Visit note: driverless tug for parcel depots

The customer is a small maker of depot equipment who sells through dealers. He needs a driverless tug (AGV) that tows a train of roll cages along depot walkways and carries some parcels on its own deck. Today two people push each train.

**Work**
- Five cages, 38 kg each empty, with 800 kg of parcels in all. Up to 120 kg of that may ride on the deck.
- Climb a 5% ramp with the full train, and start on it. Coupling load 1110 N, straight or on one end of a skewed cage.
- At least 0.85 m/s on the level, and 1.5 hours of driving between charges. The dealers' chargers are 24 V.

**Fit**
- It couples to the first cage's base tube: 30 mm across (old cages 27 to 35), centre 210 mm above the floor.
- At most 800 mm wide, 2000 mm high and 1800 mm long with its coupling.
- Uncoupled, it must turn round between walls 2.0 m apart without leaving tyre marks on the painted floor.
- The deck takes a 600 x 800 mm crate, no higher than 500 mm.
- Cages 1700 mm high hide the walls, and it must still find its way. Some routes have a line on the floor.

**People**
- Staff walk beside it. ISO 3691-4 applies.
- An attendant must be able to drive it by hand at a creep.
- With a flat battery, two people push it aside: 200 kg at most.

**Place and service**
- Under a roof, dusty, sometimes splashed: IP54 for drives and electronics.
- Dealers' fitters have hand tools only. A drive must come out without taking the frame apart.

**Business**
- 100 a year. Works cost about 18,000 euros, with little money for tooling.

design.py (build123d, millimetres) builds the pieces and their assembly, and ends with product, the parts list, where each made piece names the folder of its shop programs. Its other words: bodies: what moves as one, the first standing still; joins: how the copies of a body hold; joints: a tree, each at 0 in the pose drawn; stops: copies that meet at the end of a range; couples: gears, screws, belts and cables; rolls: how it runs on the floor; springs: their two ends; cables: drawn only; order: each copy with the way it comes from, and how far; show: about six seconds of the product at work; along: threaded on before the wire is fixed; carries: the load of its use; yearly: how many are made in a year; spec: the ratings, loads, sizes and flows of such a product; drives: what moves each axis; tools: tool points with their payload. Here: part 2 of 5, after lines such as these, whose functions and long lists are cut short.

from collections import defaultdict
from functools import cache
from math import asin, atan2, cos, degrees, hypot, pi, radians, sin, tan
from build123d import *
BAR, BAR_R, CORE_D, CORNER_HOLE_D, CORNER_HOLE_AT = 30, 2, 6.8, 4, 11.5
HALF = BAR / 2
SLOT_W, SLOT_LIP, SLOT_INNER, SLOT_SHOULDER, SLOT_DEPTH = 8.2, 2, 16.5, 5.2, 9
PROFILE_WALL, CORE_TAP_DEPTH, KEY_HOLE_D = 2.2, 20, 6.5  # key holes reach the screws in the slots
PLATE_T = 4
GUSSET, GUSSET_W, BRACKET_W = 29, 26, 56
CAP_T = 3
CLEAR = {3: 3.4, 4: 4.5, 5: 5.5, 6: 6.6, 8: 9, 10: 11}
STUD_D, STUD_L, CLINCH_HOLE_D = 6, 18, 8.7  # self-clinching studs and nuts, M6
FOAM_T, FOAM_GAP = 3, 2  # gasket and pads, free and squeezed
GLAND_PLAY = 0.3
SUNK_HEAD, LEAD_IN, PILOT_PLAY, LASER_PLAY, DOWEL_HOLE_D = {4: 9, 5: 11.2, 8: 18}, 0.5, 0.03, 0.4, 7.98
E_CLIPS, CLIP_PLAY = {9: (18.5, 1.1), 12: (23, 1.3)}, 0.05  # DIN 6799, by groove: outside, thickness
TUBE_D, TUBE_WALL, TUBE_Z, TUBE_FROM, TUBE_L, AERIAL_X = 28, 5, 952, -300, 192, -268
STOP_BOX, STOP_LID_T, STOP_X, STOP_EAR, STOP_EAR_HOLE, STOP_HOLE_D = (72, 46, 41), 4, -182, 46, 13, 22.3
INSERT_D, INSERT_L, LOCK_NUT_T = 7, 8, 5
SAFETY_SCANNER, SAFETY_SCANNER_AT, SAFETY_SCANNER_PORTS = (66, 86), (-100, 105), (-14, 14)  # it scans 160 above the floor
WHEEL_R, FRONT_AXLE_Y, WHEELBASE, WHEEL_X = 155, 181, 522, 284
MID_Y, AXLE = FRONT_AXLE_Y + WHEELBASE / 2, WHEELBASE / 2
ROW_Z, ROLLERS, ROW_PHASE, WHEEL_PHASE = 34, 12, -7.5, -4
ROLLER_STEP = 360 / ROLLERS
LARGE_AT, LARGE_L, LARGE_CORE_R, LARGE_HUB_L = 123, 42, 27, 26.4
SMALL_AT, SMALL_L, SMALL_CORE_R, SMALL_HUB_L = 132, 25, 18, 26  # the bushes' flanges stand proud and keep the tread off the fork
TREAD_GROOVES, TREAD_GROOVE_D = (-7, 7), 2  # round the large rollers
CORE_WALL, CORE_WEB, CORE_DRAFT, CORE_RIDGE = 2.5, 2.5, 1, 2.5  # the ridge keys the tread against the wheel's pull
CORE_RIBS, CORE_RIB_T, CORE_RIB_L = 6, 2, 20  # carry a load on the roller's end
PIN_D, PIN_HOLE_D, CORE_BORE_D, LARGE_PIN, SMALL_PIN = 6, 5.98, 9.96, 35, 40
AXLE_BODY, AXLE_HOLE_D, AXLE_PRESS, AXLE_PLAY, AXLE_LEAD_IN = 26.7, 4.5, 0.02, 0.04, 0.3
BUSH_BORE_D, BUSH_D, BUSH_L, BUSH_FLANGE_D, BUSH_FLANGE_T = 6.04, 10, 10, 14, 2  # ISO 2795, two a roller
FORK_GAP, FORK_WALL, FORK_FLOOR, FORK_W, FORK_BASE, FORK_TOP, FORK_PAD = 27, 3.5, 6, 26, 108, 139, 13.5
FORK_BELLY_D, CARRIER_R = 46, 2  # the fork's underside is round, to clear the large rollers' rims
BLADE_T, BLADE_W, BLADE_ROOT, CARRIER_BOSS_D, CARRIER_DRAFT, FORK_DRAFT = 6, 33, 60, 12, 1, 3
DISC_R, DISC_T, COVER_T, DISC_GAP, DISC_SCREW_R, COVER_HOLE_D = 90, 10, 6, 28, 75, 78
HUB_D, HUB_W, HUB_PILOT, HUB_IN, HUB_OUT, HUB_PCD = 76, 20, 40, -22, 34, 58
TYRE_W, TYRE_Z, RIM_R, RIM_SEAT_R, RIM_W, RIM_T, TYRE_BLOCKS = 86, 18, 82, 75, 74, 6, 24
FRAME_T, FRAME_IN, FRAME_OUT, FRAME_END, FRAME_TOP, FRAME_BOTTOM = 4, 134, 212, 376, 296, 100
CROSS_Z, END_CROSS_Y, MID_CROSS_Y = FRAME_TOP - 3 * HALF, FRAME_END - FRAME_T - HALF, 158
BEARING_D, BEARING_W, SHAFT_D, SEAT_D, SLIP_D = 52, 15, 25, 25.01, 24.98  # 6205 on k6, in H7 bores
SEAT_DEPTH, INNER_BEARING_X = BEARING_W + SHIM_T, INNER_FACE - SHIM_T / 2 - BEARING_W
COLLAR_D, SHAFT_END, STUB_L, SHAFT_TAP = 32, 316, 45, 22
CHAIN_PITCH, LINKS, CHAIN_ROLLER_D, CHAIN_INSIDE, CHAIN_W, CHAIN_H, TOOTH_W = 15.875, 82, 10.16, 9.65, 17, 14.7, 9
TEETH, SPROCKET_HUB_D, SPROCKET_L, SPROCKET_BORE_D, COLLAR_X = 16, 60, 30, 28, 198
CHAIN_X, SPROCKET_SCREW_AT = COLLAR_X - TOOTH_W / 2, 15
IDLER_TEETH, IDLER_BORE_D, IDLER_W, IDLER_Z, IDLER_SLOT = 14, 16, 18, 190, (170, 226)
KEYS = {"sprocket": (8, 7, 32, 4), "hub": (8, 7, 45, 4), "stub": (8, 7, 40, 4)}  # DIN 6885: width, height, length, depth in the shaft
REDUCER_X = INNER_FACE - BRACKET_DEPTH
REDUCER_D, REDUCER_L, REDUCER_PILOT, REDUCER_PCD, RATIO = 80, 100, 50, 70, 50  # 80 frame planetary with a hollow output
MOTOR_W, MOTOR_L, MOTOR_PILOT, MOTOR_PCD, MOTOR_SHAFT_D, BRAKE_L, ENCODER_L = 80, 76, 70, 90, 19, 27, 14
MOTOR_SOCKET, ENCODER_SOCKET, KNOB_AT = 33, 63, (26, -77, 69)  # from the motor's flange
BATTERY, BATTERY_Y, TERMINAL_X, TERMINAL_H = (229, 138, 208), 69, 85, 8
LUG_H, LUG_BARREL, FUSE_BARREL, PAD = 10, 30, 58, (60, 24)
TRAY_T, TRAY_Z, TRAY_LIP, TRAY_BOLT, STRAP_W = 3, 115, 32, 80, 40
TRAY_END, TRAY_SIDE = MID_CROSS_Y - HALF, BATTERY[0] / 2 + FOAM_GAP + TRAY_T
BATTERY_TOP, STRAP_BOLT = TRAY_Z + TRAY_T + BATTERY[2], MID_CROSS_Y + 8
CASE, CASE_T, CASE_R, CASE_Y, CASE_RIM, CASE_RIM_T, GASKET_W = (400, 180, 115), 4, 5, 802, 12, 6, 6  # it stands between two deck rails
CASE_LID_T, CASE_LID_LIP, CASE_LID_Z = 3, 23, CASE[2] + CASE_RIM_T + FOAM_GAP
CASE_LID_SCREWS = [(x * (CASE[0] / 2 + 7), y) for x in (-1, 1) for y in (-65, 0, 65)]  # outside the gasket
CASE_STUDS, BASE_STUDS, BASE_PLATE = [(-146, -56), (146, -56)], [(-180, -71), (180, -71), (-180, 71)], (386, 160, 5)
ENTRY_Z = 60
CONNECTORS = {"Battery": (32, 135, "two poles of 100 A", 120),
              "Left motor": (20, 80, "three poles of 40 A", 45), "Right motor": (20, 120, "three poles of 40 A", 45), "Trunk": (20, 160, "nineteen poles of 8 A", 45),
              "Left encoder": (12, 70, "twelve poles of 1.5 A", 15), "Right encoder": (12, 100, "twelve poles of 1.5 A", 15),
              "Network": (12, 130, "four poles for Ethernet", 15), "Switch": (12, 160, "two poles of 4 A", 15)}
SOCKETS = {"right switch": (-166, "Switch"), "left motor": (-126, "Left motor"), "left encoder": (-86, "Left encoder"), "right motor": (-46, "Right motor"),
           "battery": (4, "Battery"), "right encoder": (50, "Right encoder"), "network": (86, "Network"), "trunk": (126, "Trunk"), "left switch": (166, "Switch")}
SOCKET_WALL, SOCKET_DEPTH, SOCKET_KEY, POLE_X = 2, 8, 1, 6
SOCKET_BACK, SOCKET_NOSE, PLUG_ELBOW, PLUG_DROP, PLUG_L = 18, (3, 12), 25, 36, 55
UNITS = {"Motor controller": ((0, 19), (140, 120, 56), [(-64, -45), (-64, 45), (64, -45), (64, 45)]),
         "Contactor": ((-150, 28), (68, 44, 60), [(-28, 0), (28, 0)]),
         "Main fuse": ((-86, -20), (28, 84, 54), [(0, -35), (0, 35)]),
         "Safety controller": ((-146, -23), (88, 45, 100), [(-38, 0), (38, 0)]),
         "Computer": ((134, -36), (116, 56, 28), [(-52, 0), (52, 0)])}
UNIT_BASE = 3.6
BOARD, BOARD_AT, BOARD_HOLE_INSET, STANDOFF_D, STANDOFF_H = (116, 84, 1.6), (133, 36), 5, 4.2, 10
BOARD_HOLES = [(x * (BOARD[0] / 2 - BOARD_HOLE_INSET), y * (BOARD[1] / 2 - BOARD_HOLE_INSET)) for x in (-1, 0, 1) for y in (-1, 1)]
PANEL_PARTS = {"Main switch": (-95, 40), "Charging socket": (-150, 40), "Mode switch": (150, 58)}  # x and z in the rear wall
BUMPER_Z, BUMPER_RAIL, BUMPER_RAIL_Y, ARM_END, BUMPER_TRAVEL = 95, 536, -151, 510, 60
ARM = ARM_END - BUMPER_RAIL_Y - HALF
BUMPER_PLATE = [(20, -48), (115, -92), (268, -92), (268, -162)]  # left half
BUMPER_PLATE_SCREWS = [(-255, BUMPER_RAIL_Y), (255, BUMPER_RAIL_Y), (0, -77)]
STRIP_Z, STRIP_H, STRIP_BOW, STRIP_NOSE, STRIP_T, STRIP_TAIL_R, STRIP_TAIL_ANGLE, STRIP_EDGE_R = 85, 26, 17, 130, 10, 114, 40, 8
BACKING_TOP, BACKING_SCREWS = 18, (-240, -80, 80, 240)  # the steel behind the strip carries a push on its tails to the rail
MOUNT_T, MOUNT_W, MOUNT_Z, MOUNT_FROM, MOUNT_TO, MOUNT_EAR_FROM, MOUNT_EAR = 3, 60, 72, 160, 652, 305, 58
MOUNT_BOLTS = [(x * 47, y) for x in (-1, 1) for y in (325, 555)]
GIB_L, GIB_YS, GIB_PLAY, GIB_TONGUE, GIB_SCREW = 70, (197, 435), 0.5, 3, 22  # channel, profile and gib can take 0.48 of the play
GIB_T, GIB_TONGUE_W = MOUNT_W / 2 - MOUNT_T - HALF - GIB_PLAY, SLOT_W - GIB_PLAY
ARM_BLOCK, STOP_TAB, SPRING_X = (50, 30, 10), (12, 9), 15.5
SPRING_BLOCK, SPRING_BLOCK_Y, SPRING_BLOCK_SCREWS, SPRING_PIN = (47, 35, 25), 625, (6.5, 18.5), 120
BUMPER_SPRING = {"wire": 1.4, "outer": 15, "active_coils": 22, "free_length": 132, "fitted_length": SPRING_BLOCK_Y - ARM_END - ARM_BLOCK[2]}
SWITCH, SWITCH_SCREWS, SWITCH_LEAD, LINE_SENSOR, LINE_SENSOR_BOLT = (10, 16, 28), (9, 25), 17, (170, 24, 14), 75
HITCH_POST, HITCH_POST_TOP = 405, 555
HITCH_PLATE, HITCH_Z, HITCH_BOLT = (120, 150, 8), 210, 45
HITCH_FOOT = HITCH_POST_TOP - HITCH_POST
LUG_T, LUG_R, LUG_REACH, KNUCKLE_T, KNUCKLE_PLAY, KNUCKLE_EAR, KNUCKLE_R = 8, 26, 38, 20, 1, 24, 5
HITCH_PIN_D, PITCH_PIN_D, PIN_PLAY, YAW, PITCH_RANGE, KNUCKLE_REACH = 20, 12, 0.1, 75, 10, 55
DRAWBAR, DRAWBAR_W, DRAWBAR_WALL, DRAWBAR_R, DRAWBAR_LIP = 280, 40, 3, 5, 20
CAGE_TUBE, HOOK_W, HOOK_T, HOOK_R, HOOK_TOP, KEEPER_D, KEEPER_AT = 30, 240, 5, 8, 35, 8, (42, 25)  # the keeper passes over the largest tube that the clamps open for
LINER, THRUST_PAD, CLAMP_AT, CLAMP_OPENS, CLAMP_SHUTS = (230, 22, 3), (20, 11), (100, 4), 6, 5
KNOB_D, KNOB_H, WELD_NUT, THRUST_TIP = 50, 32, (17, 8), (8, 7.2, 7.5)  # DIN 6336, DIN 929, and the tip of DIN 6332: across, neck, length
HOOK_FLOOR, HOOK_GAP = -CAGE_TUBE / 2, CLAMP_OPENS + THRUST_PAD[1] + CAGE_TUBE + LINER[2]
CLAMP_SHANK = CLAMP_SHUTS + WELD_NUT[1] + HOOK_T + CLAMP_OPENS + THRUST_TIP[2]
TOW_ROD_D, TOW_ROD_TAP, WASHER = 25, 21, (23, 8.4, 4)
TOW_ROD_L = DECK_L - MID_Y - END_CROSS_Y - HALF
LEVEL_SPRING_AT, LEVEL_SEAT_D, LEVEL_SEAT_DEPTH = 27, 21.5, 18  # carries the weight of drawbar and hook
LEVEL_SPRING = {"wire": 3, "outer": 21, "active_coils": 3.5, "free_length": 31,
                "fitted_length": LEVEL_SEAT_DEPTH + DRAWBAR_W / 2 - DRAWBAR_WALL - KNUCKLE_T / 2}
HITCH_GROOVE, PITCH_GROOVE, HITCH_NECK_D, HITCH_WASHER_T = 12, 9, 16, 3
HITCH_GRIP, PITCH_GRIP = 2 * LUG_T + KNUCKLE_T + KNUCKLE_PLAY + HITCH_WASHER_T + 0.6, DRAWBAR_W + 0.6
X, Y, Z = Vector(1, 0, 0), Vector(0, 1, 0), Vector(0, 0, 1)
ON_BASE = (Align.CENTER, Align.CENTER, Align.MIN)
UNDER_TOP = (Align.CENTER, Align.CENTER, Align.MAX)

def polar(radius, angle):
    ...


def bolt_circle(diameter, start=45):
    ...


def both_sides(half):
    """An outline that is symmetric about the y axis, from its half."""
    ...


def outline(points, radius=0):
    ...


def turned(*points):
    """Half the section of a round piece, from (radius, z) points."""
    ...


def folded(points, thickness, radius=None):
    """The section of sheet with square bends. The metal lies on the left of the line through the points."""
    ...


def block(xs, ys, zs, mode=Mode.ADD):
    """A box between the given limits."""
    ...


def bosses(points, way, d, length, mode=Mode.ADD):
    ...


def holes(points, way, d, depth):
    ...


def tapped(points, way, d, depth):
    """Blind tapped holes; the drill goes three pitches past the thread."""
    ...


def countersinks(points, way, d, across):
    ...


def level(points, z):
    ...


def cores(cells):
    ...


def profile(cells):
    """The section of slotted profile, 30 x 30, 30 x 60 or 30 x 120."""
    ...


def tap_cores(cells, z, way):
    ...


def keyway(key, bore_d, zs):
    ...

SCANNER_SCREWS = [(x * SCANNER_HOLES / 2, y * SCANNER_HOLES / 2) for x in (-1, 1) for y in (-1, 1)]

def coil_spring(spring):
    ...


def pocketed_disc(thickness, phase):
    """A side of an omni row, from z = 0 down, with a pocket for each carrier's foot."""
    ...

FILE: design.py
def make_omni_cover():
    with BuildPart() as cover:
        pocketed_disc(COVER_T, 0)
        holes([(0, 0, 0)], -Z, COVER_HOLE_D, COVER_T)
        holes([(*polar(DISC_SCREW_R, ROLLER_STEP * k), 0) for k in range(ROLLERS)], -Z, CLEAR[5], COVER_T)
    return cover.part


def beside_large(along, radius):
    """A point of the carrier, given along the next large roller's axis (from its middle) and out from the wheel's axis."""
    a = radians(ROLLER_STEP / 2)
    return radius * sin(a) - along * cos(a), radius * cos(a) + along * sin(a)


def carrier_casting():
    """y points out from the wheel's axis; the die parts at z = 0."""
    inner, outer, base = FORK_GAP / 2, FORK_GAP / 2 + FORK_WALL, FORK_BASE - FORK_FLOOR
    pad_top = beside_large(FORK_PAD, LARGE_AT + 5.5)
    pad_bottom = beside_large(FORK_PAD, LARGE_AT - 7)
    fork = both_sides([(inner, base - 1), (outer, FORK_BASE - 2), pad_bottom, pad_top, (pad_top[0], FORK_TOP), (inner, FORK_TOP), (inner, FORK_BASE)])
    blade_l = FORK_BASE - 1 - BLADE_ROOT
    with BuildPart() as casting:
        extrude(outline(fork, CARRIER_R), FORK_W / 2, both=True, taper=FORK_DRAFT)
        bosses([(-FORK_GAP, base + FORK_BELLY_D / 2, 0)], X, FORK_BELLY_D, 2 * FORK_GAP, Mode.INTERSECT)
        with BuildSketch(), Locations((0, BLADE_ROOT + blade_l / 2)):
            SlotOverall(blade_l, BLADE_T, rotation=90)
            Rectangle(BLADE_T, blade_l / 2, align=(Align.CENTER, Align.MIN))
        extrude(amount=BLADE_W / 2, both=True, taper=CARRIER_DRAFT)
        fillet(casting.edges(Select.NEW).filter_by(lambda edge: edge.center().Y < base + CARRIER_R), CARRIER_R)
        rise = BLADE_W / 2 * tan(radians(CARRIER_DRAFT))
        boss, hole = CARRIER_BOSS_D / 2, CLEAR[5] / 2
        axis = Axis((0, DISC_SCREW_R, 0), Z)
        revolve(Pos(0, DISC_SCREW_R) * turned((0, -BLADE_W / 2), (boss - rise, -BLADE_W / 2), (boss, 0), (boss - rise, BLADE_W / 2), (0, BLADE_W / 2)), axis)
        revolve(Pos(0, DISC_SCREW_R) * turned((0, -BLADE_W / 2), (hole + 1.5 * rise, -BLADE_W / 2), (hole, 0), (hole + 1.5 * rise, BLADE_W / 2), (0, BLADE_W / 2)),
                axis, mode=Mode.SUBTRACT)
    return casting.part


SMALL_PIN_HOLE = (SMALL_PIN / 2 + 1, SMALL_AT, 0), (-1, 0, 0), SMALL_PIN + 2  # mouth, direction, depth


def carrier_axle_holes():
    """(mouth, direction, depth) of the holes for the two large rollers' axles."""
    (x, y), (dx, dy) = beside_large(FORK_PAD, LARGE_AT), beside_large(1, 0)
    return [((side * x, y, 0), (side * dx, dy, 0), 8) for side in (-1, 1)]


def make_roller_carrier():
    mouth, way, depth = SMALL_PIN_HOLE
    with BuildPart() as carrier:
        add(carrier_casting())
        holes([mouth], way, PIN_HOLE_D, depth)
        for mouth, way, depth in carrier_axle_holes():
            holes([mouth], way, AXLE_HOLE_D, depth)
            countersinks([mouth], way, AXLE_HOLE_D, AXLE_HOLE_D + 2 * AXLE_LEAD_IN)
    return carrier.part


def axle_section():
    """z = 0 is the roller's middle; the pressed end lies toward -z."""
    tight, free, body, end = (AXLE_HOLE_D + AXLE_PRESS) / 2, (AXLE_HOLE_D - AXLE_PLAY) / 2, PIN_D / 2, LARGE_PIN / 2
    lower, upper = -FORK_PAD, AXLE_BODY - FORK_PAD
    return [(0, -end), (tight - AXLE_LEAD_IN, -end), (tight, LEAD_IN - end), (tight, lower), (body, lower),
            (body, upper), (free, upper), (free, end - LEAD_IN), (free - AXLE_LEAD_IN, end), (0, end)]


def make_roller_axle():
    with BuildPart() as axle:
        revolve(turned(*axle_section()))
    return axle.part


def core_face(rim_r, length):
    """The outside of a roller's core, from its middle to one end: the ridge, then the rim with its draft."""
    slope, ridge = tan(radians(CORE_DRAFT)), CORE_WEB / 2
    return [(rim_r + CORE_RIDGE, ridge), (rim_r, ridge), (rim_r - (length / 2 - ridge) * slope, length / 2)]


def core_section(rim_r, length, over_bushes):
    """A roller's core: a hub and a rim on a middle web, with draft toward both ends; the two seats for the bushes have none."""
    slope, rim, hub, web = tan(radians(CORE_DRAFT)), length / 2, over_bushes / 2 - BUSH_FLANGE_T, CORE_WEB / 2
    bore, boss, floor = CORE_BORE_D / 2, CORE_BORE_D / 2 + CORE_WALL, over_bushes / 2 - BUSH_L
    half = [*core_face(rim_r, length), (rim_r - CORE_WALL, rim), (rim_r - CORE_WALL - (rim - web) * slope, web),
            (boss + (hub - web) * slope, web), (boss, hub), (bore + 0.3, hub), (bore, hub - 0.3), (bore, floor), (bore - 0.5, 0)]
    with BuildSketch() as sketch:
        add(outline([*half, *[(r, -z) for r, z in reversed(half) if z]]))
        fillet(sketch.vertices().filter_by(lambda corner: abs(abs(corner.Y) - web) < 0.01 and corner.X < rim_r - 1), 0.7)
    return Plane.XZ * sketch.sketch


def core_ribs(rim_r):
    """From the hub to the rim, on both sides of the web."""
    root, tip = CORE_BORE_D / 2 + CORE_WALL / 2, rim_r - CORE_WALL / 2
    with BuildSketch() as ribs, PolarLocations((root + tip) / 2, CORE_RIBS, 30):
        Rectangle(tip - root, CORE_RIB_T)
    extrude(ribs.sketch, CORE_RIB_L / 2, both=True, taper=CORE_DRAFT)  # without root radii


def make_large_core():
    with BuildPart() as core:
        revolve(core_section(LARGE_CORE_R, LARGE_L, LARGE_HUB_L))
        core_ribs(LARGE_CORE_R)
    return core.part


def make_small_core():
    with BuildPart() as core:
        revolve(core_section(SMALL_CORE_R, SMALL_L, SMALL_HUB_L))
        core_ribs(SMALL_CORE_R)
    return core.part


def tread_section(centre, length, rim_r, grooves=()):
    """A barrel whose crown follows the wheel's circle."""
    end_r, inside = (WHEEL_R ** 2 - (length / 2) ** 2) ** 0.5 - centre, core_face(rim_r, length)
    with BuildSketch() as sketch:
        with BuildLine():
            ThreePointArc((end_r, -length / 2), (WHEEL_R - centre, 0), (end_r, length / 2))
            Polyline((end_r, length / 2), *reversed(inside), *[(r, -z) for r, z in inside], (end_r, -length / 2))
        make_face()
        chamfer(sketch.vertices().filter_by(lambda corner: abs(corner.X - end_r) < 0.01), 1)
        for z in grooves:
            with Locations(((WHEEL_R ** 2 - z ** 2) ** 0.5 - centre + 0.1, z)):
                Circle(TREAD_GROOVE_D / 2, mode=Mode.SUBTRACT)
    return Plane.XZ * sketch.sketch


def make_large_tread():
    with BuildPart() as tread:
        revolve(tread_section(LARGE_AT, LARGE_L, LARGE_CORE_R, TREAD_GROOVES))
    return tread.part


def make_small_tread():
    with BuildPart() as tread:
        revolve(tread_section(SMALL_AT, SMALL_L, SMALL_CORE_R))
    return tread.part


# ---------------------------------------------------------------- batteries and control box

def make_battery_tray():
    bend, top = 2 * TRAY_T, CROSS_Z - HALF - TRAY_T
    with BuildPart() as tray:
        hangers = folded([(-TRAY_END - BAR, top), (-TRAY_END, top), (-TRAY_END, TRAY_Z), (TRAY_END, TRAY_Z), (TRAY_END, top), (TRAY_END + BAR, top)], TRAY_T)
        extrude(Plane.YZ * hangers, TRAY_SIDE - bend - TRAY_T, both=True)
        lips = folded([(-TRAY_SIDE, TRAY_Z + TRAY_LIP), (-TRAY_SIDE, TRAY_Z), (TRAY_SIDE, TRAY_Z), (TRAY_SIDE, TRAY_Z + TRAY_LIP)], TRAY_T)
        extrude(Plane.XZ * lips, TRAY_END - bend - TRAY_T, both=True)
        holes([(x, y, top) for x in (-TRAY_BOLT, TRAY_BOLT) for y in (-MID_CROSS_Y, MID_CROSS_Y)], Z, CLEAR[6], TRAY_T)
        holes([(x, y - MID_Y, TRAY_Z) for x, y in MOUNT_BOLTS], Z, STUD_D, TRAY_T)
    return tray.part


def make_battery_strap():
    end, leg, top = STRAP_BOLT + 12, TRAY_END - TRAY_T, BATTERY_TOP + FOAM_GAP
    with BuildPart() as strap:
        section = folded([(-end, FRAME_TOP), (-leg, FRAME_TOP), (-leg, top), (leg, top), (leg, FRAME_TOP), (end, FRAME_TOP)], TRAY_T)
        extrude(Plane.YZ * section, STRAP_W / 2, both=True)
        holes([(0, y, FRAME_TOP) for y in (-STRAP_BOLT, STRAP_BOLT)], Z, CLEAR[6], TRAY_T)
    return strap.part


def make_control_box():
    """Floor, front and rear wall; the ends and the rim are welded on."""
    x, y, height = CASE[0] / 2, CASE[1] / 2, CASE[2]
    with BuildPart() as box:
        extrude(Plane.YZ * folded([(-y, height), (-y, 0), (y, 0), (y, height)], CASE_T, CASE_R), x - CASE_T, both=True)
        holes(level(CASE_STUDS + BASE_STUDS, 0), Z, STUD_D, CASE_T)
        for at, connector in SOCKETS.values():
            holes([(at, -y, ENTRY_Z)], Y, CONNECTORS[connector][0] + GLAND_PLAY, CASE_T)
        holes([(at, y, z) for at, z in PANEL_PARTS.values()], -Y, STOP_HOLE_D, CASE_T)
    return box.part


def make_box_end():
    with BuildPart() as end:
        with BuildSketch() as wall:
            Rectangle(CASE[1], CASE[2], align=(Align.CENTER, Align.MIN))
            fillet(wall.vertices().group_by(Axis.Y)[0], CASE_R + CASE_T)
        extrude(amount=CASE_T)
    return end.part


def rim_frame(width, thickness):
    """A flat frame round the box's opening."""
    with BuildSketch() as frame:
        RectangleRounded(CASE[0] + 2 * (width - CASE_T), CASE[1] + 2 * (width - CASE_T), 6)
        RectangleRounded(CASE[0] - 2 * CASE_T, CASE[1] - 2 * CASE_T, 3, mode=Mode.SUBTRACT)
    extrude(frame.sketch, thickness)


def make_box_rim():
    with BuildPart() as rim:
        rim_frame(CASE_T + CASE_RIM, CASE_RIM_T)
        holes(level(CASE_LID_SCREWS, 0), Z, 4, CASE_RIM_T)
    return rim.part


def make_lid_gasket():
    with BuildPart() as gasket:
        rim_frame(GASKET_W, FOAM_T)
    return gasket.part


def make_control_lid():
    """Its lips keep it straight on the gasket; it lifts off between the deck's rails."""
    x, y, top = CASE[0] / 2 + CASE_RIM, CASE[1] / 2 + CASE_RIM + CASE_LID_T + 1, CASE_LID_T
    with BuildPart() as lid:
        extrude(Plane.YZ * folded([(y, top - CASE_LID_LIP), (y, top), (-y, top), (-y, top - CASE_LID_LIP)], CASE_LID_T), x, both=True)
        holes(level(CASE_LID_SCREWS, 0), Z, CLEAR[4], CASE_LID_T)
    return lid.part


def make_base_plate():
    """Carries the units and spreads their heat, so that no screw passes through the box's floor."""
    length, width, thickness = BASE_PLATE
    with BuildPart() as plate:
        with BuildSketch():
            RectangleRounded(length, width, 4)
        extrude(amount=thickness)
        holes(level(BASE_STUDS, 0), Z, CLEAR[STUD_D], thickness)
        holes([(u + at[0], v + at[1], 0) for at, size, screws in UNITS.values() for u, v in screws], Z, 4, thickness)
        holes([(u + BOARD_AT[0], v + BOARD_AT[1], 0) for u, v in BOARD_HOLES], Z, STANDOFF_D, thickness)
    return plate.part


def make_safety_board():
    with BuildPart() as board:
        Box(*BOARD, align=ON_BASE)
        holes(level(BOARD_HOLES, 0), Z, 3.2, BOARD[2])
    return board.part


# ---------------------------------------------------------------- bumper

def make_bumper_arm():
    with BuildPart() as arm:
        extrude(profile(1), ARM)
        tap_cores(1, 0, Z)
        tap_cores(1, ARM, -Z)
    return arm.part


def make_bumper_rail():
    with BuildPart() as rail:
        extrude(profile(1), BUMPER_RAIL)
        holes([(0, -HALF, BUMPER_RAIL / 2)], Y, KEY_HOLE_D, BAR)
    return rail.part


def make_bumper_plate():
    with BuildPart() as plate:
        extrude(outline(both_sides(BUMPER_PLATE), 6), PLATE_T)
        holes(level(BUMPER_PLATE_SCREWS, 0), Z, CLEAR[5], PLATE_T)
        countersinks(level(BUMPER_PLATE_SCREWS, PLATE_T), -Z, CLEAR[5], SUNK_HEAD[5])
    return plate.part


def backing_blank(half):
    """The backing as it is cut, `half` to each side; z = 0 lies on the rail, y is up."""
    with BuildPart() as blank:
        Box(2 * half, STRIP_H, PLATE_T, align=ON_BASE)
        block((BAR / 3 - BUMPER_RAIL / 2, BUMPER_RAIL / 2 - BAR / 3), (0, BACKING_TOP), (0, PLATE_T))
        screws = [(x, BUMPER_Z - STRIP_Z, PLATE_T) for x in BACKING_SCREWS]
        holes(screws, -Z, CLEAR[5], PLATE_T)
    return blank.part


def make_strip_backing():
    end = BUMPER_RAIL / 2
    with BuildPart() as backing:
        add(backing_blank(end))
        for side in (-1, 1):
            with BuildSketch(Plane.YZ.offset(side * end)), Locations((0, PLATE_T / 2)):
                Rectangle(STRIP_H, PLATE_T)
            revolve(axis=Axis((side * end, 0, PLATE_T - STRIP_TAIL_R), side * Y), revolution_arc=STRIP_TAIL_ANGLE)
        countersinks([(x, BUMPER_Z - STRIP_Z, PLATE_T) for x in BACKING_SCREWS], -Z, CLEAR[5], SUNK_HEAD[5])
    return backing.part


def make_bumper_strip():
    """Its back (y = 0) is bonded to the backing from end to end; the front is bowed, and the tails sweep back."""
    end = BUMPER_RAIL / 2

    def tail(side, radius, angle):
        return side * (end + radius * sin(radians(angle))), STRIP_TAIL_R - radius * cos(radians(angle))

    with BuildPart() as strip:
        with BuildSketch():
            with BuildLine():
                FilletPolyline((-end, -STRIP_T), (-STRIP_NOSE, -STRIP_BOW), (STRIP_NOSE, -STRIP_BOW), (end, -STRIP_T), radius=2 * STRIP_TAIL_R)
                Line((-end, 0), (end, 0))
                for side in (-1, 1):
                    for radius in (STRIP_TAIL_R, STRIP_TAIL_R + STRIP_T):
                        ThreePointArc(*[tail(side, radius, STRIP_TAIL_ANGLE * k / 2) for k in range(3)])
                    Line(*[tail(side, radius, STRIP_TAIL_ANGLE) for radius in (STRIP_TAIL_R, STRIP_TAIL_R + STRIP_T)])
            make_face()
        extrude(amount=STRIP_H / 2, both=True)
        front = strip.faces().filter_by(lambda face: face.normal_at().Y < -0.7)
        fillet(front.edges().filter_by(Axis.Z, reverse=True), STRIP_EDGE_R)
    return strip.part


def make_bumper_mount():
    """A channel round the arm, in the robot's coordinates; its ears hang on studs under the battery tray."""
    x, ear = MOUNT_W / 2, TRAY_Z - MOUNT_T
    with BuildPart() as mount:
        hat = folded([(-MOUNT_EAR, ear), (-x, ear), (-x, MOUNT_Z), (x, MOUNT_Z), (x, ear), (MOUNT_EAR, ear)], MOUNT_T)
        extrude(Plane.XZ.offset(-MOUNT_FROM) * hat, MOUNT_TO - MOUNT_FROM, dir=Y)
        block((-MOUNT_EAR, MOUNT_EAR), (MOUNT_FROM, MOUNT_EAR_FROM), (ear - 2 * MOUNT_T, TRAY_Z), Mode.SUBTRACT)
        holes(level(MOUNT_BOLTS, ear), Z, CLEAR[STUD_D], MOUNT_T)
        holes([(-x, at + y, BUMPER_Z) for at in GIB_YS for y in (-GIB_SCREW, GIB_SCREW)], X, CLEAR[5], MOUNT_W)
        holes([(-x, ARM_END - y, BUMPER_Z) for y in SWITCH_SCREWS], X, CLEAR[3], MOUNT_W)
        holes([(-x, ARM_END - SWITCH_LEAD, BUMPER_Z)], X, 7, MOUNT_W)
        holes([(0, SPRING_BLOCK_Y + y, MOUNT_Z) for y in SPRING_BLOCK_SCREWS], Z, CLEAR[5], MOUNT_T)
        slot = STOP_TAB[0] / 2 + 1  # its ends are the bumper's stops
        block((-slot, slot), (ARM_END, ARM_END + ARM_BLOCK[2] + BUMPER_TRAVEL), (MOUNT_Z, MOUNT_Z + MOUNT_T), Mode.SUBTRACT)
    return mount.part


def make_gib():
    """z = 0 lies on the mount's wall; the tongue runs in the arm's slot."""
    with BuildPart() as gib:
        Box(GIB_L, BAR, GIB_T, align=ON_BASE)
        Box(GIB_L, GIB_TONGUE_W, GIB_T + GIB_TONGUE, align=ON_BASE)
        holes([(x, 0, 0) for x in (-GIB_SCREW, GIB_SCREW)], Z, 5, GIB_T + GIB_TONGUE)
    return gib.part


def arm_block_outline():
    x, y = ARM_BLOCK[0] / 2, ARM_BLOCK[1] / 2
    return outline(both_sides([(STOP_TAB[0] / 2, -y - STOP_TAB[1]), (STOP_TAB[0] / 2, -y), (x, -y), (x, y)]), 3.5)


def make_arm_block():
    """On the arm's rear end: it carries the springs' guide pins, holds the switches shut, and its tab runs between the stops."""
    with BuildPart() as piece:
        extrude(arm_block_outline(), ARM_BLOCK[2])
        holes([(0, 0, 0)], Z, CLEAR[8], ARM_BLOCK[2])
        holes([(x, 0, 0) for x in (-SPRING_X, SPRING_X)], Z, DOWEL_HOLE_D, ARM_BLOCK[2])
    return piece.part


def make_spring_block():
    """z = 0 faces the springs, whose guide pins run through it; y is up, from the arm's axis."""
    width, height, length = SPRING_BLOCK
    bottom = MOUNT_Z + MOUNT_T - BUMPER_Z
    with BuildPart() as piece:
        block((-width / 2, width / 2), (bottom, bottom + height), (0, length))
        holes([(x, 0, 0) for x in (-SPRING_X, SPRING_X)], Z, CLEAR[10], length)  # wide enough for the arm's play
        countersinks([(x, 0, 0) for x in (-SPRING_X, SPRING_X)], Z, CLEAR[10], CLEAR[10] + 2 * LEAD_IN)
        tapped([(0, bottom, z) for z in SPRING_BLOCK_SCREWS], Y, 5, 12)
    return piece.part


def make_bumper_spring():
    return coil_spring(BUMPER_SPRING)


# ---------------------------------------------------------------- hitch

SPINE_Z = FRAME_TOP - HALF
HITCH_BOLTS = [(x, y) for x in (-HITCH_BOLT, HITCH_BOLT) for y in (-HITCH_BOLT, HITCH_BOLT)]


def make_hitch_post():
    with BuildPart() as post:
        extrude(profile(4), HITCH_POST)
        holes([(0, -HALF, z - HITCH_FOOT) for z in (CROSS_Z, SPINE_Z)], Y, CLEAR[8], BAR)
    return post.part

def make_hitch_plate():
    """y is up, from the drawbar's height."""
    width, height, thickness = HITCH_PLATE
    with BuildPart() as plate:
        with BuildSketch(), Locations((0, HITCH_FOOT + height / 2 - HITCH_Z)):
            RectangleRounded(width, height, 6)
        extrude(amount=thickness)
        holes(level([*HITCH_BOLTS, (0, CROSS_Z - HITCH_Z), (0, SPINE_Z - HITCH_Z)], 0), Z, CLEAR[8], thickness)
    return plate.part


def make_hitch_lug():
    with BuildPart() as lug:
        with BuildSketch():
            Circle(LUG_R)
            Rectangle(2 * LUG_R, LUG_REACH, align=(Align.CENTER, Align.MAX))
            Circle(HITCH_PIN_D / 2, mode=Mode.SUBTRACT)
        extrude(amount=LUG_T)
    return lug.part


def make_knuckle():
    """Its ears lie flat on the hitch plate at full yaw; its tongue meets the drawbar's inside at full pitch."""
    ear, inside = LUG_REACH / sin(radians(YAW)), DRAWBAR_W / 2 - DRAWBAR_WALL
    tip = KNUCKLE_REACH + (inside - KNUCKLE_T / 2 * cos(radians(PITCH_RANGE))) / sin(radians(PITCH_RANGE))
    ear_end, tongue = ear + KNUCKLE_EAR / tan(radians(YAW)), inside - 0.5
    shape = both_sides([(12, -22), (ear, 0), (ear_end, KNUCKLE_EAR), (tongue, KNUCKLE_EAR), (tongue, KNUCKLE_REACH + 14), (12, tip)])
    with BuildPart() as knuckle:
        extrude(Plane.XY.offset(-KNUCKLE_T / 2) * outline(shape), KNUCKLE_T)
        fillet(knuckle.edges().filter_by(Axis.Z).sort_by_distance((0, KNUCKLE_EAR, 0))[:2], KNUCKLE_R)
        Hole(HITCH_PIN_D / 2)
        holes([(-inside, KNUCKLE_REACH, 0)], X, PITCH_PIN_D, 2 * inside)
        holes([(0, KNUCKLE_REACH + LEVEL_SPRING_AT, KNUCKLE_T / 2)], -Z, LEVEL_SEAT_D, LEVEL_SEAT_DEPTH)
    return knuckle.part


def make_level_spring():
    return coil_spring(LEVEL_SPRING)


def make_drawbar():
    """Along z from the pitch pin to the cage hook."""
    with BuildPart() as bar:
        with BuildSketch(Plane.XY.offset(-DRAWBAR_LIP)):
            RectangleRounded(DRAWBAR_W, DRAWBAR_W, DRAWBAR_R)
            RectangleRounded(DRAWBAR_W - 2 * DRAWBAR_WALL, DRAWBAR_W - 2 * DRAWBAR_WALL, DRAWBAR_R - DRAWBAR_WALL, mode=Mode.SUBTRACT)
        extrude(amount=DRAWBAR_LIP + DRAWBAR)
        holes([(-DRAWBAR_W / 2, 0, 0)], X, PITCH_PIN_D, DRAWBAR_W)
    return bar.part


def make_cage_hook():
    """A channel that the drawbar's spring lifts round the cage's tube; the keeper pin closes it, and two screws clamp the tube. y = 0 is welded to the drawbar."""
    back, bottom = HOOK_GAP + 2 * HOOK_T, HOOK_FLOOR - HOOK_T
    with BuildPart() as hook:
        extrude(Plane.YZ * folded([(0, HOOK_TOP), (0, bottom), (back, bottom), (back, HOOK_TOP)], HOOK_T, HOOK_R), HOOK_W / 2, both=True)
        fillet(hook.edges().filter_by(Axis.Y).group_by(Axis.Z)[-1], 8)
        holes([(KEEPER_AT[0], 0, KEEPER_AT[1])], Y, KEEPER_D + LASER_PLAY, back)
        holes([(side * CLAMP_AT[0], 0, CLAMP_AT[1]) for side in (-1, 1)], Y, CLEAR[10], HOOK_T)
    return hook.part


def make_hook_liner():
    with BuildPart() as liner:
        with BuildSketch():
            RectangleRounded(*LINER[:2], 3)
        extrude(amount=LINER[2])
    return liner.part


TOW_ROD_SECTION = [(0, 0), (TOW_ROD_D / 2 - LEAD_IN, 0), (TOW_ROD_D / 2, LEAD_IN), (TOW_ROD_D / 2, TOW_ROD_L - LEAD_IN), (TOW_ROD_D / 2 - LEAD_IN, TOW_ROD_L), (0, TOW_ROD_L)]


def make_tow_rod():
    with BuildPart() as rod:
        revolve(turned(*TOW_ROD_SECTION))
        tapped([(0, 0, 0)], Z, 8, TOW_ROD_TAP)
        tapped([(0, 0, TOW_ROD_L)], -Z, 8, TOW_ROD_TAP)
    return rod.part


def pin_section(d, grip, groove):
    """A headed pin, its shank toward -z, with a groove for an E-clip; a pin too thick for its clip has a neck for a washer."""
    r, head, lower = (d - PIN_PLAY) / 2, d / 2 + 4, -grip - E_CLIPS[groove][1] - CLIP_PLAY
    end, shoulder = min(r, HITCH_NECK_D / 2), HITCH_WASHER_T + 0.2 - grip
    neck = [(end, shoulder), (r - 1, shoulder), (r, shoulder + 1)] if end < r else []
    return [(0, lower - 4), (end - 1, lower - 4), (end, lower - 3), (end, lower), (groove / 2, lower), (groove / 2, -grip), (end, -grip),
            *neck, (r, 0), (head, 0), (head, 4), (head - 1, 5), (0, 5)]


def make_hitch_pin():
    with BuildPart() as pin:
        revolve(turned(*pin_section(HITCH_PIN_D, HITCH_GRIP, HITCH_GROOVE)))
    return pin.part


def make_pitch_pin():
    with BuildPart() as pin:
        revolve(turned(*pin_section(PITCH_PIN_D, PITCH_GRIP, PITCH_GROOVE)))
    return pin.part


# ---------------------------------------------------------------- bought: fasteners and standard parts

HEX_KEY = {3: 2.5, 4: 3, 5: 4, 6: 5, 8: 6, 10: 8}
CAP_HEAD = {3: 5.5, 4: 7, 5: 8.5, 6: 10, 8: 13, 10: 16}
BUTTON_HEAD = {3: 5.7, 4: 7.6, 5: 9.5, 6: 10.5, 8: 14}


def socket(across_flats, z, depth):
    with BuildSketch() as hexagon:
        RegularPolygon(across_flats / 2, 6, major_radius=False)
    extrude(Plane.XY.offset(z) * hexagon.sketch, -depth, mode=Mode.SUBTRACT)


@cache
def cap_screw(d, length):
    with BuildPart() as screw:
        Cylinder(d / 2, length, align=UNDER_TOP)
        Cylinder(CAP_HEAD[d] / 2, d, align=ON_BASE)
        socket(HEX_KEY[d], d, 0.55 * d)
    return screw.part


@cache
def button_screw(d, length):
    r, height = BUTTON_HEAD[d] / 2, 0.55 * d
    with BuildPart() as screw:
        revolve(turned((0, -length), (d / 2, -length), (d / 2, 0), (r, 0), (r, 0.15 * height), (0.85 * r, 0.55 * height), (0.45 * r, height), (0, height)))
        socket(0.62 * d, height, 0.35 * d)
    return screw.part


@cache
def sunk_screw(d, length):
    with BuildPart() as screw:
        revolve(turned((0, -length), (d / 2, -length), (d / 2, -0.62 * d), (1.12 * d, 0), (0, 0)))
        socket(0.62 * d, 0, 0.35 * d)
    return screw.part


@cache
def set_screw(d, length):
    with BuildPart() as screw:
        Cylinder(d / 2, length, align=UNDER_TOP)
        socket(d / 2, 0, d / 2)
    return screw.part


@cache
def tapping_screw():
    with BuildPart() as screw:
        revolve(turned((0, -9.5), (0.3, -9.5), (1.45, -7.2), (1.45, 0), (2.75, 0), (2.75, 1.4), (1.8, 2.4), (0, 2.4)))
    return screw.part


@cache
def ring(outer_d, bore_d, width):
    """A washer, a standoff or the ring of a bearing."""
    with BuildPart() as piece:
        Cylinder(outer_d / 2, width, align=ON_BASE)
        Hole(bore_d / 2)
    return piece.part


@cache
def dowel(d, length):
    edge = d / 10
    with BuildPart() as pin:
        revolve(turned((0, 0), (d / 2 - edge, 0), (d / 2, edge), (d / 2, length - edge), (d / 2 - edge, length), (0, length)))
    return pin.part


@cache
def parallel_key(key):
    width, height, length, depth = KEYS[key]
    with BuildPart() as piece:
        with BuildSketch():
            SlotOverall(length, width)
        extrude(amount=height)
    return piece.part


@cache
def e_clip(groove):
    outside, thickness = E_CLIPS[groove]
    with BuildPart() as clip:
        add(ring(outside, groove, thickness))
        block((0, outside), (-0.42 * groove, 0.42 * groove), (0, thickness), Mode.SUBTRACT)
    return clip.part


@cache
def slot_nut(d):
    """z = 0 is the profile's face; the slot runs along y. A sprung ball presses on the slot's floor, and keeps the nut where it is put."""
    nose = [(3.9, -SLOT_LIP), (3.9, -0.5)] if d < 8 else []
    with BuildPart() as nut:
        extrude(Plane.XZ * outline(both_sides([(5.5, -7.5), (7.8, -5), (7.8, -SLOT_LIP), *nose])), 8, both=True)
        Hole(d / 2)
        with Locations((0, 6, -SLOT_DEPTH)):
            Cone(0.5, 1.5, 1.5, align=ON_BASE)
    return nut.part


@cache
def corner_bracket(width):
    """Die-cast, with its corner on z and a rib at each side: the gusset has two holes, the wide bracket four."""
    places = [0] if width == GUSSET_W else cores(2)
    with BuildPart() as bracket:
        extrude(outline([(0, 0), (GUSSET, 0), (GUSSET, PLATE_T), (PLATE_T, GUSSET), (0, GUSSET)]), width / 2, both=True)
        block((PLATE_T, GUSSET), (PLATE_T, GUSSET), (3 - width / 2, width / 2 - 3), Mode.SUBTRACT)
        holes([(HALF, 0, z) for z in places], Y, CLEAR[6], PLATE_T)
        holes([(0, HALF, z) for z in places], X, CLEAR[6], PLATE_T)
    return bracket.part


@cache
def end_cap(riveted=False):
    with BuildPart() as cap:
        with BuildSketch():
            RectangleRounded(BAR, BAR, BAR_R)
        extrude(amount=CAP_T)
        Cylinder(CORE_D / 2 + 0.02, 8, align=UNDER_TOP)
        if riveted:
            holes([(0, 0, CAP_T)], -Z, 5, 2)
    return cap.part


@cache
def cable_gland():
    with BuildPart() as gland:
        with BuildSketch():
            RegularPolygon(7.5, 6, major_radius=False)
        extrude(amount=3.5)
        revolve(turned((0, -8), (6, -8), (6, 5.5), (8.4, 5.5), (8.4, 16), (6, 22), (0, 22)))
        Hole(3)
    return gland.part


def keyed_insert(connector, play=0):
    """The outline that a plug and its socket share: a circle, notched for the main key and the coding key."""
    d, coding, contacts, grams = CONNECTORS[connector]
    r = d / 2 - SOCKET_WALL
    with BuildSketch() as insert:
        Circle(r - play)
        with Locations(*[Location(polar(r, angle), angle) for angle in (0, coding)]):
            Rectangle(2 * (SOCKET_KEY + play), SOCKET_KEY + 2 * play, mode=Mode.SUBTRACT)
    return Plane.XY.offset(SOCKET_NOSE[1]) * insert.sketch


@cache
def wall_socket(connector):
    """z = 0 bears on the wall; the plug's ring screws onto the nose."""
    r, (collar, nose) = CONNECTORS[connector][0] / 2, SOCKET_NOSE
    with BuildPart() as jack:
        revolve(turned((0, -SOCKET_BACK), (r - 1, -SOCKET_BACK), (r - 1, -11), (r, -11), (r, 0), (r + 3, 0), (r + 3, collar), (r, collar), (r, nose), (0, nose)))
        extrude(keyed_insert(connector), -SOCKET_DEPTH, mode=Mode.SUBTRACT)
    return jack.part


@cache
def cable_plug(connector):
    """In its socket's coordinates. The batteries' is straight; the others let their cable out toward -x."""
    r, (collar, nose), angled = CONNECTORS[connector][0] / 2, SOCKET_NOSE, connector != "Battery"
    end = PLUG_ELBOW + r + 2 if angled else PLUG_L
    with BuildPart() as plug:
        revolve(turned((r, collar), (r + 3, collar), (r + 3, nose + 2), (r + 1, nose + 3), (r + 1, end - 2), (r - 1, end), (0, end), (0, nose), (r, nose)))
        extrude(keyed_insert(connector, 0.1), LEAD_IN - SOCKET_DEPTH)
        if angled:
            bosses([(0, 0, PLUG_ELBOW)], -X, 2 * r - 2, PLUG_DROP)
    return plug.part


@cache
def flanged_bush():
    """z = 0 bears on the core's hub."""
    bore, r, flange = BUSH_BORE_D / 2, BUSH_D / 2, BUSH_FLANGE_D / 2
    with BuildPart() as bush:
        revolve(turned((bore, BUSH_FLANGE_T - BUSH_L), (r, BUSH_FLANGE_T - BUSH_L), (r, 0), (flange, 0), (flange, BUSH_FLANGE_T), (bore, BUSH_FLANGE_T)))
    return bush.part


@cache
def keeper_pin():
    """A ball-lock pin with a T-handle; the button in the handle frees the balls behind the far wall."""
    r, grip = KEEPER_D / 2, HOOK_GAP + 2 * HOOK_T + 0.5
    with BuildPart() as pin:
        revolve(turned((0, -grip - 9), (r - 1, -grip - 9), (r, -grip - 7), (r, -grip - 3), (r + 0.7, -grip - 1.5), (r + 0.7, -grip), (r, -grip), (r, 0), (9, 0), (9, 3),
                       (7, 5), (7, 32), (3.5, 32), (3.5, 36), (0, 36)))
        bosses([(-22, 0, 25)], X, 12, 44)
    return pin.part


@cache
def star_knob_screw():
    """z = 0 is the knob's shoulder; the shank ends in a tip with a neck for the pad's snap ring."""
    tip, neck, length = THRUST_TIP
    root, end = length - CLAMP_SHANK, -CLAMP_SHANK
    with BuildPart() as knob:
        revolve(turned((0, end), (tip / 2 - 1, end), (tip / 2, end + 1), (tip / 2, root - 3), (neck / 2, root - 3), (neck / 2, root), (5, root), (5, 0),
                       (9, 0), (9, KNOB_H / 2), (0, KNOB_H / 2)))
        with BuildSketch(Plane.XY.offset(KNOB_H / 2)) as star:
            Circle(KNOB_D / 2)
            with PolarLocations(KNOB_D / 2 + 2, 7):
                Circle(7, mode=Mode.SUBTRACT)
            fillet(star.vertices(), 2)
        extrude(amount=KNOB_H / 2)
    return knob.part


@cache
def thrust_pad():
    """z = 0 is its back, on the screw's shoulder; it snaps onto the tip."""
    (d, height), (tip, neck, length) = THRUST_PAD, THRUST_TIP
    bore, lip = tip / 2 + 0.05, neck / 2 + 0.05
    with BuildPart() as pad:
        revolve(turned((0, -height), (d / 2 - 1, -height), (d / 2, 1 - height), (d / 2, -5), (7.5, -3), (7.5, 0), (bore, 0), (bore, -1), (lip, -1.5), (lip, -2.9),
                       (bore, -2.9), (bore, -length), (0, -length)))
    return pad.part


@cache
def lock_nut(d, across_flats, height=LOCK_NUT_T):
    with BuildPart() as nut:
        with BuildSketch():
            RegularPolygon(across_flats / 2, 6, major_radius=False)
            Circle(d / 2, mode=Mode.SUBTRACT)
        extrude(amount=height)
    return nut.part


@cache
def nylon_insert_nut():
    with BuildPart() as nut:
        add(lock_nut(STUD_D, 10, 5.2))
        revolve(turned((STUD_D / 2, 5.2), (4.7, 5.2), (4, 7), (STUD_D / 2, 7)))
    return nut.part


@cache
def clinch_stud():
    with BuildPart() as stud:
        Cylinder(STUD_D / 2, STUD_L, align=ON_BASE)
        chamfer(stud.edges().sort_by(Axis.Z)[-1], 0.6)
    return stud.part


@cache
def tube_plug():
    with BuildPart() as plug:
        bore = TUBE_D / 2 - TUBE_WALL + 0.02
        revolve(turned((0, -8), (bore - 1, -8), (bore, -7), (bore, 0), (TUBE_D / 2, 0), (TUBE_D / 2 - 1, 2), (0, 2)))
    return plug.part


@cache
def threaded_insert():
    with BuildPart() as insert:
        Cylinder(INSERT_D / 2, INSERT_L, align=UNDER_TOP)
        Hole(3)
    return insert.part


@cache
def clinch_nut():
    with BuildPart() as nut:
        revolve(turned((3, -0.9), (CLINCH_HOLE_D / 2, -0.9), (CLINCH_HOLE_D / 2, 0), (5.5, 0), (5.5, 4), (3, 4)))
    return nut.part


@cache
def foam_pad():
    with BuildPart() as pad:
        Box(*PAD, FOAM_T, align=ON_BASE)
    return pad.part


# ---------------------------------------------------------------- bought: drive units and rear wheels

@cache
def reducer_case():
    """z = 0 is the output face; the motor is flanged on at z = REDUCER_L."""
    adapter = REDUCER_L - 28
    with BuildPart() as case:
        revolve(turned((0, -3), (REDUCER_PILOT / 2 - 0.02, -3), (REDUCER_PILOT / 2 - 0.02, 0), (REDUCER_D / 2, 0), (REDUCER_D / 2, 28),
                       (REDUCER_D / 2 - 1, 29), (REDUCER_D / 2 - 1, adapter), (0, adapter)))
        with BuildSketch(Plane.XY.offset(adapter)):
            RectangleRounded(MOTOR_W, MOTOR_W, 6)
        extrude(amount=REDUCER_L - adapter)
        revolve(turned((0, -3), (20.05, -3), (20.05, 23.5), (29, 23.5), (29, 66), (19, 66), (19, REDUCER_L - 4), (MOTOR_PILOT / 2, REDUCER_L - 4),
                       (MOTOR_PILOT / 2, REDUCER_L), (0, REDUCER_L)), mode=Mode.SUBTRACT)
        holes(level(bolt_circle(REDUCER_PCD), 0), Z, 6, 12)
        holes(level(bolt_circle(MOTOR_PCD), REDUCER_L), -Z, 5, 12)
    return case.part


@cache
def reducer_output():
    """The planet carrier, with a keyed bore of 25 H7 for the wheel's shaft."""
    floor = REDUCER_X - INNER_BEARING_X + STUB_L + 2
    with BuildPart() as output:
        revolve(turned((0, -3), (20, -3), (20, 24), (28, 24), (28, 44), (0, 44)))
        holes([(0, 0, -3)], Z, SHAFT_D, floor + 3)
        countersinks([(0, 0, -3)], Z, SHAFT_D, SHAFT_D + 2)
        keyway("stub", SHAFT_D, (-3, floor))
    return output.part


@cache
def reducer_input():
    """The sun wheel's shaft, and the hub that clamps the motor's shaft."""
    with BuildPart() as sun:
        revolve(turned((0, 44.5), (6, 44.5), (6, 66.5), (18.95, 66.5), (18.95, 76), (17, 76), (17, 95), (MOTOR_SHAFT_D / 2, 95), (MOTOR_SHAFT_D / 2, 72), (0, 72)))
    return sun.part


@cache
def motor_stator():
    """z = 0 is the flange; the two sockets stand on the +x side."""
    with BuildPart() as stator:
        with BuildSketch():
            RectangleRounded(MOTOR_W, MOTOR_W, 6)
        extrude(amount=MOTOR_L)
        Cylinder(MOTOR_PILOT / 2 - 0.02, 3, align=UNDER_TOP)
        with BuildSketch(Plane.XY.offset(8)):
            with GridLocations(MOTOR_W - 6, MOTOR_W - 6, 2, 2):
                RectangleRounded(22, 22, 6)
            with PolarLocations(MOTOR_W / 2, 3, 90, 270), GridLocations(0, 8, 1, 5):
                Rectangle(4, 3)
        extrude(amount=MOTOR_L, mode=Mode.SUBTRACT)
        block((MOTOR_W / 2, MOTOR_W / 2 + 18), (-14, 14), (MOTOR_SOCKET - 11, MOTOR_SOCKET + 11))
        block((MOTOR_W / 2, MOTOR_W / 2 + 14), (-11, 11), (ENCODER_SOCKET - 9, ENCODER_SOCKET + 9))
        holes(level(bolt_circle(MOTOR_PCD), 0), Z, CLEAR[5], 8)
        revolve(turned((0, -3), (10.05, -3), (10.05, 13), (23, 13), (23, 65), (6.05, 65), (6.05, MOTOR_L), (0, MOTOR_L)), mode=Mode.SUBTRACT)
    return stator.part


@cache
def motor_rotor():
    """Shaft, magnets, brake disc and code disc."""
    brake, code = MOTOR_L + 4, MOTOR_L + BRAKE_L + 4
    with BuildPart() as rotor:
        revolve(turned((0, -27), (MOTOR_SHAFT_D / 2, -27), (MOTOR_SHAFT_D / 2, -4), (10, -4), (10, 14), (22.5, 14), (22.5, 64), (6, 64), (6, brake),
                       (28, brake), (28, brake + 4), (6, brake + 4), (6, code), (18, code), (18, code + 1.5), (0, code + 1.5)))
    return rotor.part


@cache
def motor_brake():
    """With its release lever, which is cranked round the way to the gearmotor's screws."""
    x, y, z = KNOB_AT
    with BuildPart() as brake:
        revolve(turned((29, 0), (38, 0), (38, BRAKE_L), (7, BRAKE_L), (7, 8.3), (29, 8.3)))
        block((-4, 4), (y, -30), (10, 16))
        block((-4, x + 4), (y - 4, y + 4), (10, 16))
        bosses([(x, y, 10)], -Z, 7, MOTOR_L + 10 - z)
    return brake.part


@cache
def brake_knob():
    with BuildPart() as knob:
        revolve(turned((0, 0), (8, 0), (10, 2), (10, 11), (8, 14), (10, 17), (10, 27), (7, 30), (0, 30)))
    return knob.part


@cache
def motor_encoder():
    with BuildPart() as encoder:
        revolve(turned((24, 0), (30, 0), (30, ENCODER_L - 2), (28, ENCODER_L), (0, ENCODER_L), (0, 7), (24, 7)))
    return encoder.part


def pitch_radius(teeth):
    return CHAIN_PITCH / 2 / sin(pi / teeth)


def chain_teeth(teeth):
    """A toothed disc about z = 0, to ISO 606."""
    r, seat = pitch_radius(teeth), 0.505 * CHAIN_ROLLER_D
    with BuildSketch() as disc:
        Circle(r + 0.33 * CHAIN_ROLLER_D)
        with PolarLocations(r, teeth):
            Circle(seat, mode=Mode.SUBTRACT)
            Polygon((-0.5 * seat, -0.85 * seat), (seat, -1.7 * seat), (seat, 1.7 * seat), (-0.5 * seat, 0.85 * seat), align=None, mode=Mode.SUBTRACT)
    extrude(disc.sketch, TOOTH_W / 2, both=True)


@cache
def sprocket():
    """Its hub lies toward -z, with a tapped hole over the keyway."""
    hub_end = TOOTH_W / 2 - SPROCKET_L
    with BuildPart() as wheel:
        chain_teeth(TEETH)
        bosses([(0, 0, hub_end)], Z, SPROCKET_HUB_D, SPROCKET_L)
        holes([(0, 0, hub_end)], Z, SPROCKET_BORE_D, SPROCKET_L)
        countersinks([(0, 0, TOOTH_W / 2)], -Z, SPROCKET_BORE_D, SPROCKET_BORE_D + 2 * LEAD_IN)
        keyway("sprocket", SPROCKET_BORE_D, (hub_end, TOOTH_W / 2))
        holes([(0, 0, -SPROCKET_SCREW_AT)], X, 8, SPROCKET_HUB_D / 2)
    return wheel.part


@cache
def idler_sprocket():
    """The toothed rim with the outer ring of its bearing."""
    with BuildPart() as wheel:
        chain_teeth(IDLER_TEETH)
        Cylinder(20, 12)
        Hole(12.05)
    return wheel.part


def chain_track(offset=0):
    """In the plane of the sprockets: x is up, y along the run. The idler lifts the upper run."""
    r, idler_r, rise = pitch_radius(TEETH), pitch_radius(IDLER_TEETH), IDLER_Z - WHEEL_R
    slope = degrees(atan2(rise, AXLE) - asin((r - idler_r) / hypot(rise, AXLE)))
    wheels = [((0, -AXLE), r, (180, -90, -slope)), ((rise, 0), idler_r, (-slope, 0, slope)), ((0, AXLE), r, (slope, 90, 180))]
    wraps = [[Vector(centre) + Vector(polar(radius + offset, angle)) for angle in angles] for centre, radius, angles in wheels]
    return Wire([edge for wrap, after in zip(wraps, wraps[1:] + wraps[:1]) for edge in (Edge.make_three_point_arc(*wrap), Edge.make_line(wrap[-1], after[0]))])


@cache
def chain_pins():
    """Nine rollers lie in the gaps of each sprocket, and the others evenly along the two runs."""
    track, seated, free = chain_track(), range(TEETH // 2 + 1), (LINKS - TEETH) // 2
    wraps = [[Vector(0, y) + Vector(polar(pitch_radius(TEETH), start + k * 360 / TEETH + WHEEL_PHASE)) for k in seated] for y, start in ((-AXLE, 180), (AXLE, 0))]
    pins = []
    for wrap, after in zip(wraps, reversed(wraps)):
        start, end = (track.param_at_point(track.closest_points(pin)[0]) for pin in (wrap[-1], after[0]))
        pins += [*wrap, *[track @ ((start + (end - start) % 1 * k / free) % 1) for k in range(1, free)]]
    return pins


@cache
def roller_chain():
    waist = 0.35 * CHAIN_H
    with BuildPart() as chain:
        with BuildSketch() as plates:
            add(Face(chain_track(waist), [chain_track(-waist)]))
            with Locations(*chain_pins()):
                Circle(CHAIN_H / 2)
        extrude(plates.sketch, CHAIN_W / 2, both=True)
        Box(WHEELBASE, 2 * WHEELBASE, CHAIN_INSIDE, mode=Mode.SUBTRACT)
        with Locations(*chain_pins()):
            Cylinder(CHAIN_ROLLER_D / 2, CHAIN_W)
    return chain.part


@cache
def rear_rim():
    """In the hub's coordinates."""
    near, far, face = TYRE_Z + RIM_W / 2, TYRE_Z - RIM_W / 2, HUB_W / 2
    with BuildPart() as rim:
        revolve(turned((HUB_PILOT / 2, face), (RIM_SEAT_R - 4, face), (RIM_SEAT_R - 2, far), (RIM_R, far), (RIM_R, far + 3), (RIM_SEAT_R, far + 5),
                       (RIM_SEAT_R, near - 5), (RIM_R, near - 3), (RIM_R, near), (RIM_SEAT_R - 2, near), (RIM_SEAT_R - 6, near - 14),
                       (RIM_SEAT_R - 12, near - 18), (RIM_SEAT_R - 16, face + RIM_T), (HUB_PILOT / 2, face + RIM_T)))
        holes(level(bolt_circle(HUB_PCD), face), Z, CLEAR[8], RIM_T)
        with BuildSketch(Plane.XY.offset(face + RIM_T)), PolarLocations(49, 4):
            RegularPolygon(7, 6)  # nuts of the split rim
        extrude(amount=7)
    return rim.part


@cache
def rear_tyre():
    bead, side = RIM_W / 2, TYRE_W / 2
    with BuildPart() as tyre:
        with BuildSketch(Plane.XZ), Locations((0, TYRE_Z)):
            with BuildSketch(mode=Mode.PRIVATE) as section:
                with BuildLine():
                    Polyline((RIM_R + 1, -bead), (RIM_R, 3 - bead), (RIM_SEAT_R, 5 - bead), (RIM_SEAT_R, bead - 5), (RIM_R, bead - 3), (RIM_R + 1, bead))
                    for way in (-1, 1):
                        ThreePointArc((RIM_R + 1, way * bead), (116, way * side), (WHEEL_R - 7, way * (side - 9)))
                    ThreePointArc((WHEEL_R - 7, 9 - side), (WHEEL_R, 0), (WHEEL_R - 7, side - 9))
                make_face()
                with Locations((WHEEL_R, -10), (WHEEL_R, 10)):
                    Rectangle(8, 3, mode=Mode.SUBTRACT)
            add(section.sketch)
        revolve()
        with Locations((0, 0, TYRE_Z - side + 6), (0, 0, TYRE_Z + side - 6)), PolarLocations(WHEEL_R - 4, TYRE_BLOCKS, 7.5):
            Box(14, 5, 22, mode=Mode.SUBTRACT)
    return tyre.part


# ---------------------------------------------------------------- bought: electrics

@cache
def battery():
    with BuildPart() as case:
        Box(*BATTERY, align=ON_BASE)
        fillet(case.edges(), 4)
        bosses([(x, 0, BATTERY[2]) for x in (-TERMINAL_X, TERMINAL_X)], Z, 18, TERMINAL_H)
        holes([(x, 0, BATTERY[2] + TERMINAL_H) for x in (-TERMINAL_X, TERMINAL_X)], -Z, 6, 11)
    return case.part


@cache
def floor_unit(name):
    """A unit in the control box: a body on a base with screw holes."""
    at, (length, width, height), screws = UNITS[name]
    along_x = abs(screws[0][0]) > 0
    with BuildPart() as unit:
        Box(length, width, UNIT_BASE, align=ON_BASE)
        if name == "Contactor":
            Cylinder(width / 2, height - 8, align=ON_BASE)
            bosses([(0, y, height - 8) for y in (-12, 12)], Z, 10, 8)
        else:
            Box(length - 24 * along_x, width - 26 * (not along_x), height, align=ON_BASE)
        holes(level(screws, 0), Z, CLEAR[4], UNIT_BASE)
    return unit.part


@cache
def battery_lug(fused):
    """An insulated lug with its bolt; z = 0 lies on the post, and the cable leaves along y."""
    with BuildPart() as lug:
        revolve(turned((0, -9), (3, -9), (3, 0), (9.5, 0), (9.5, -6), (12, -6), (12, 14), (9, 17), (0, 17)))
        bosses([(0, 0, LUG_H)], Y, 13, FUSE_BARREL if fused else LUG_BARREL)
        if fused:
            block((-12, 12), (16, 44), (-2, 26))
    return lug.part


@cache
def panel_part(name):
    """The main switch with its handle, the charging socket under its cap, or the mode switch with its key out; z = 0 bears on the wall."""
    with BuildPart() as part:
        revolve(turned((0, -28), (10, -28), (10, -12), (11, -12), (11, 0), (14, 0), (14, 4), (11, 4), (11, 10), (0, 10)))
        if name == "Main switch":
            block((-11, 11), (-4, 4), (10, 22))
        if name == "Mode switch":
            block((-1, 1), (-4, 4), (2, 10), Mode.SUBTRACT)
    return part.part


def bolted_bar(size, bolt_x):
    """A sensor bar or junction block with two counterbores for M6."""
    Box(*size, align=ON_BASE)
    holes([(x, 0, 0) for x in (-bolt_x, bolt_x)], Z, CLEAR[6], PLATE_T)
    holes([(x, 0, PLATE_T) for x in (-bolt_x, bolt_x)], Z, 12, size[2])


@cache
def socket_bar(size, bolt_x, height, sockets):
    """The junction block or the Ethernet switch."""
    with BuildPart() as bar:
        bolted_bar(size, bolt_x)
        bosses([(x, 0, size[2]) for x in sockets], Z, 14, 12)
    return bar.part


@cache
def safety_scanner():
    """z = 0 is its foot; its two sockets look to the rear."""
    width, height = SAFETY_SCANNER
    with BuildPart() as unit:
        with BuildSketch():
            RectangleRounded(width, width, 8)
        extrude(amount=42)
        revolve(turned((0, 42), (31, 42), (31, 52), (29, 53), (26, height - 3), (23, height), (0, height)))
        bosses([(x, width / 2, 14) for x in SAFETY_SCANNER_PORTS], Y, 14, 10)
        holes(level(SCANNER_SCREWS, 0), Z, 4, 8)
    return unit.part


@cache
def reset_button():
    with BuildPart() as button:
        revolve(turned((0, -18), (5, -18), (5, -9), (6, -9), (6, 0), (8, 0), (8, 2), (5, 2), (5, 4), (0, 4)))
    return button.part


@cache
def line_sensor():
    with BuildPart() as sensor:
        bolted_bar(LINE_SENSOR, LINE_SENSOR_BOLT)
        block((-60, 60), (-4, 4), (LINE_SENSOR[2] - 1, LINE_SENSOR[2]), Mode.SUBTRACT)
    return sensor.part


@cache
def bumper_switch():
    """Its plunger's tip is at the origin, pressed to the middle of 3 mm of overtravel; the lead's sleeve points to +x."""
    width, height, length = SWITCH
    with BuildPart() as switch:
        block((-width / 2, width / 2), (-height / 2, height / 2), (-length - 2, -2))
        Cylinder(2, 2, align=UNDER_TOP)
        bosses([(width / 2, 0, -SWITCH_LEAD)], X, 6, 7)
        holes([(-width / 2, 0, -z) for z in SWITCH_SCREWS], X, 3, width)
    return switch.part
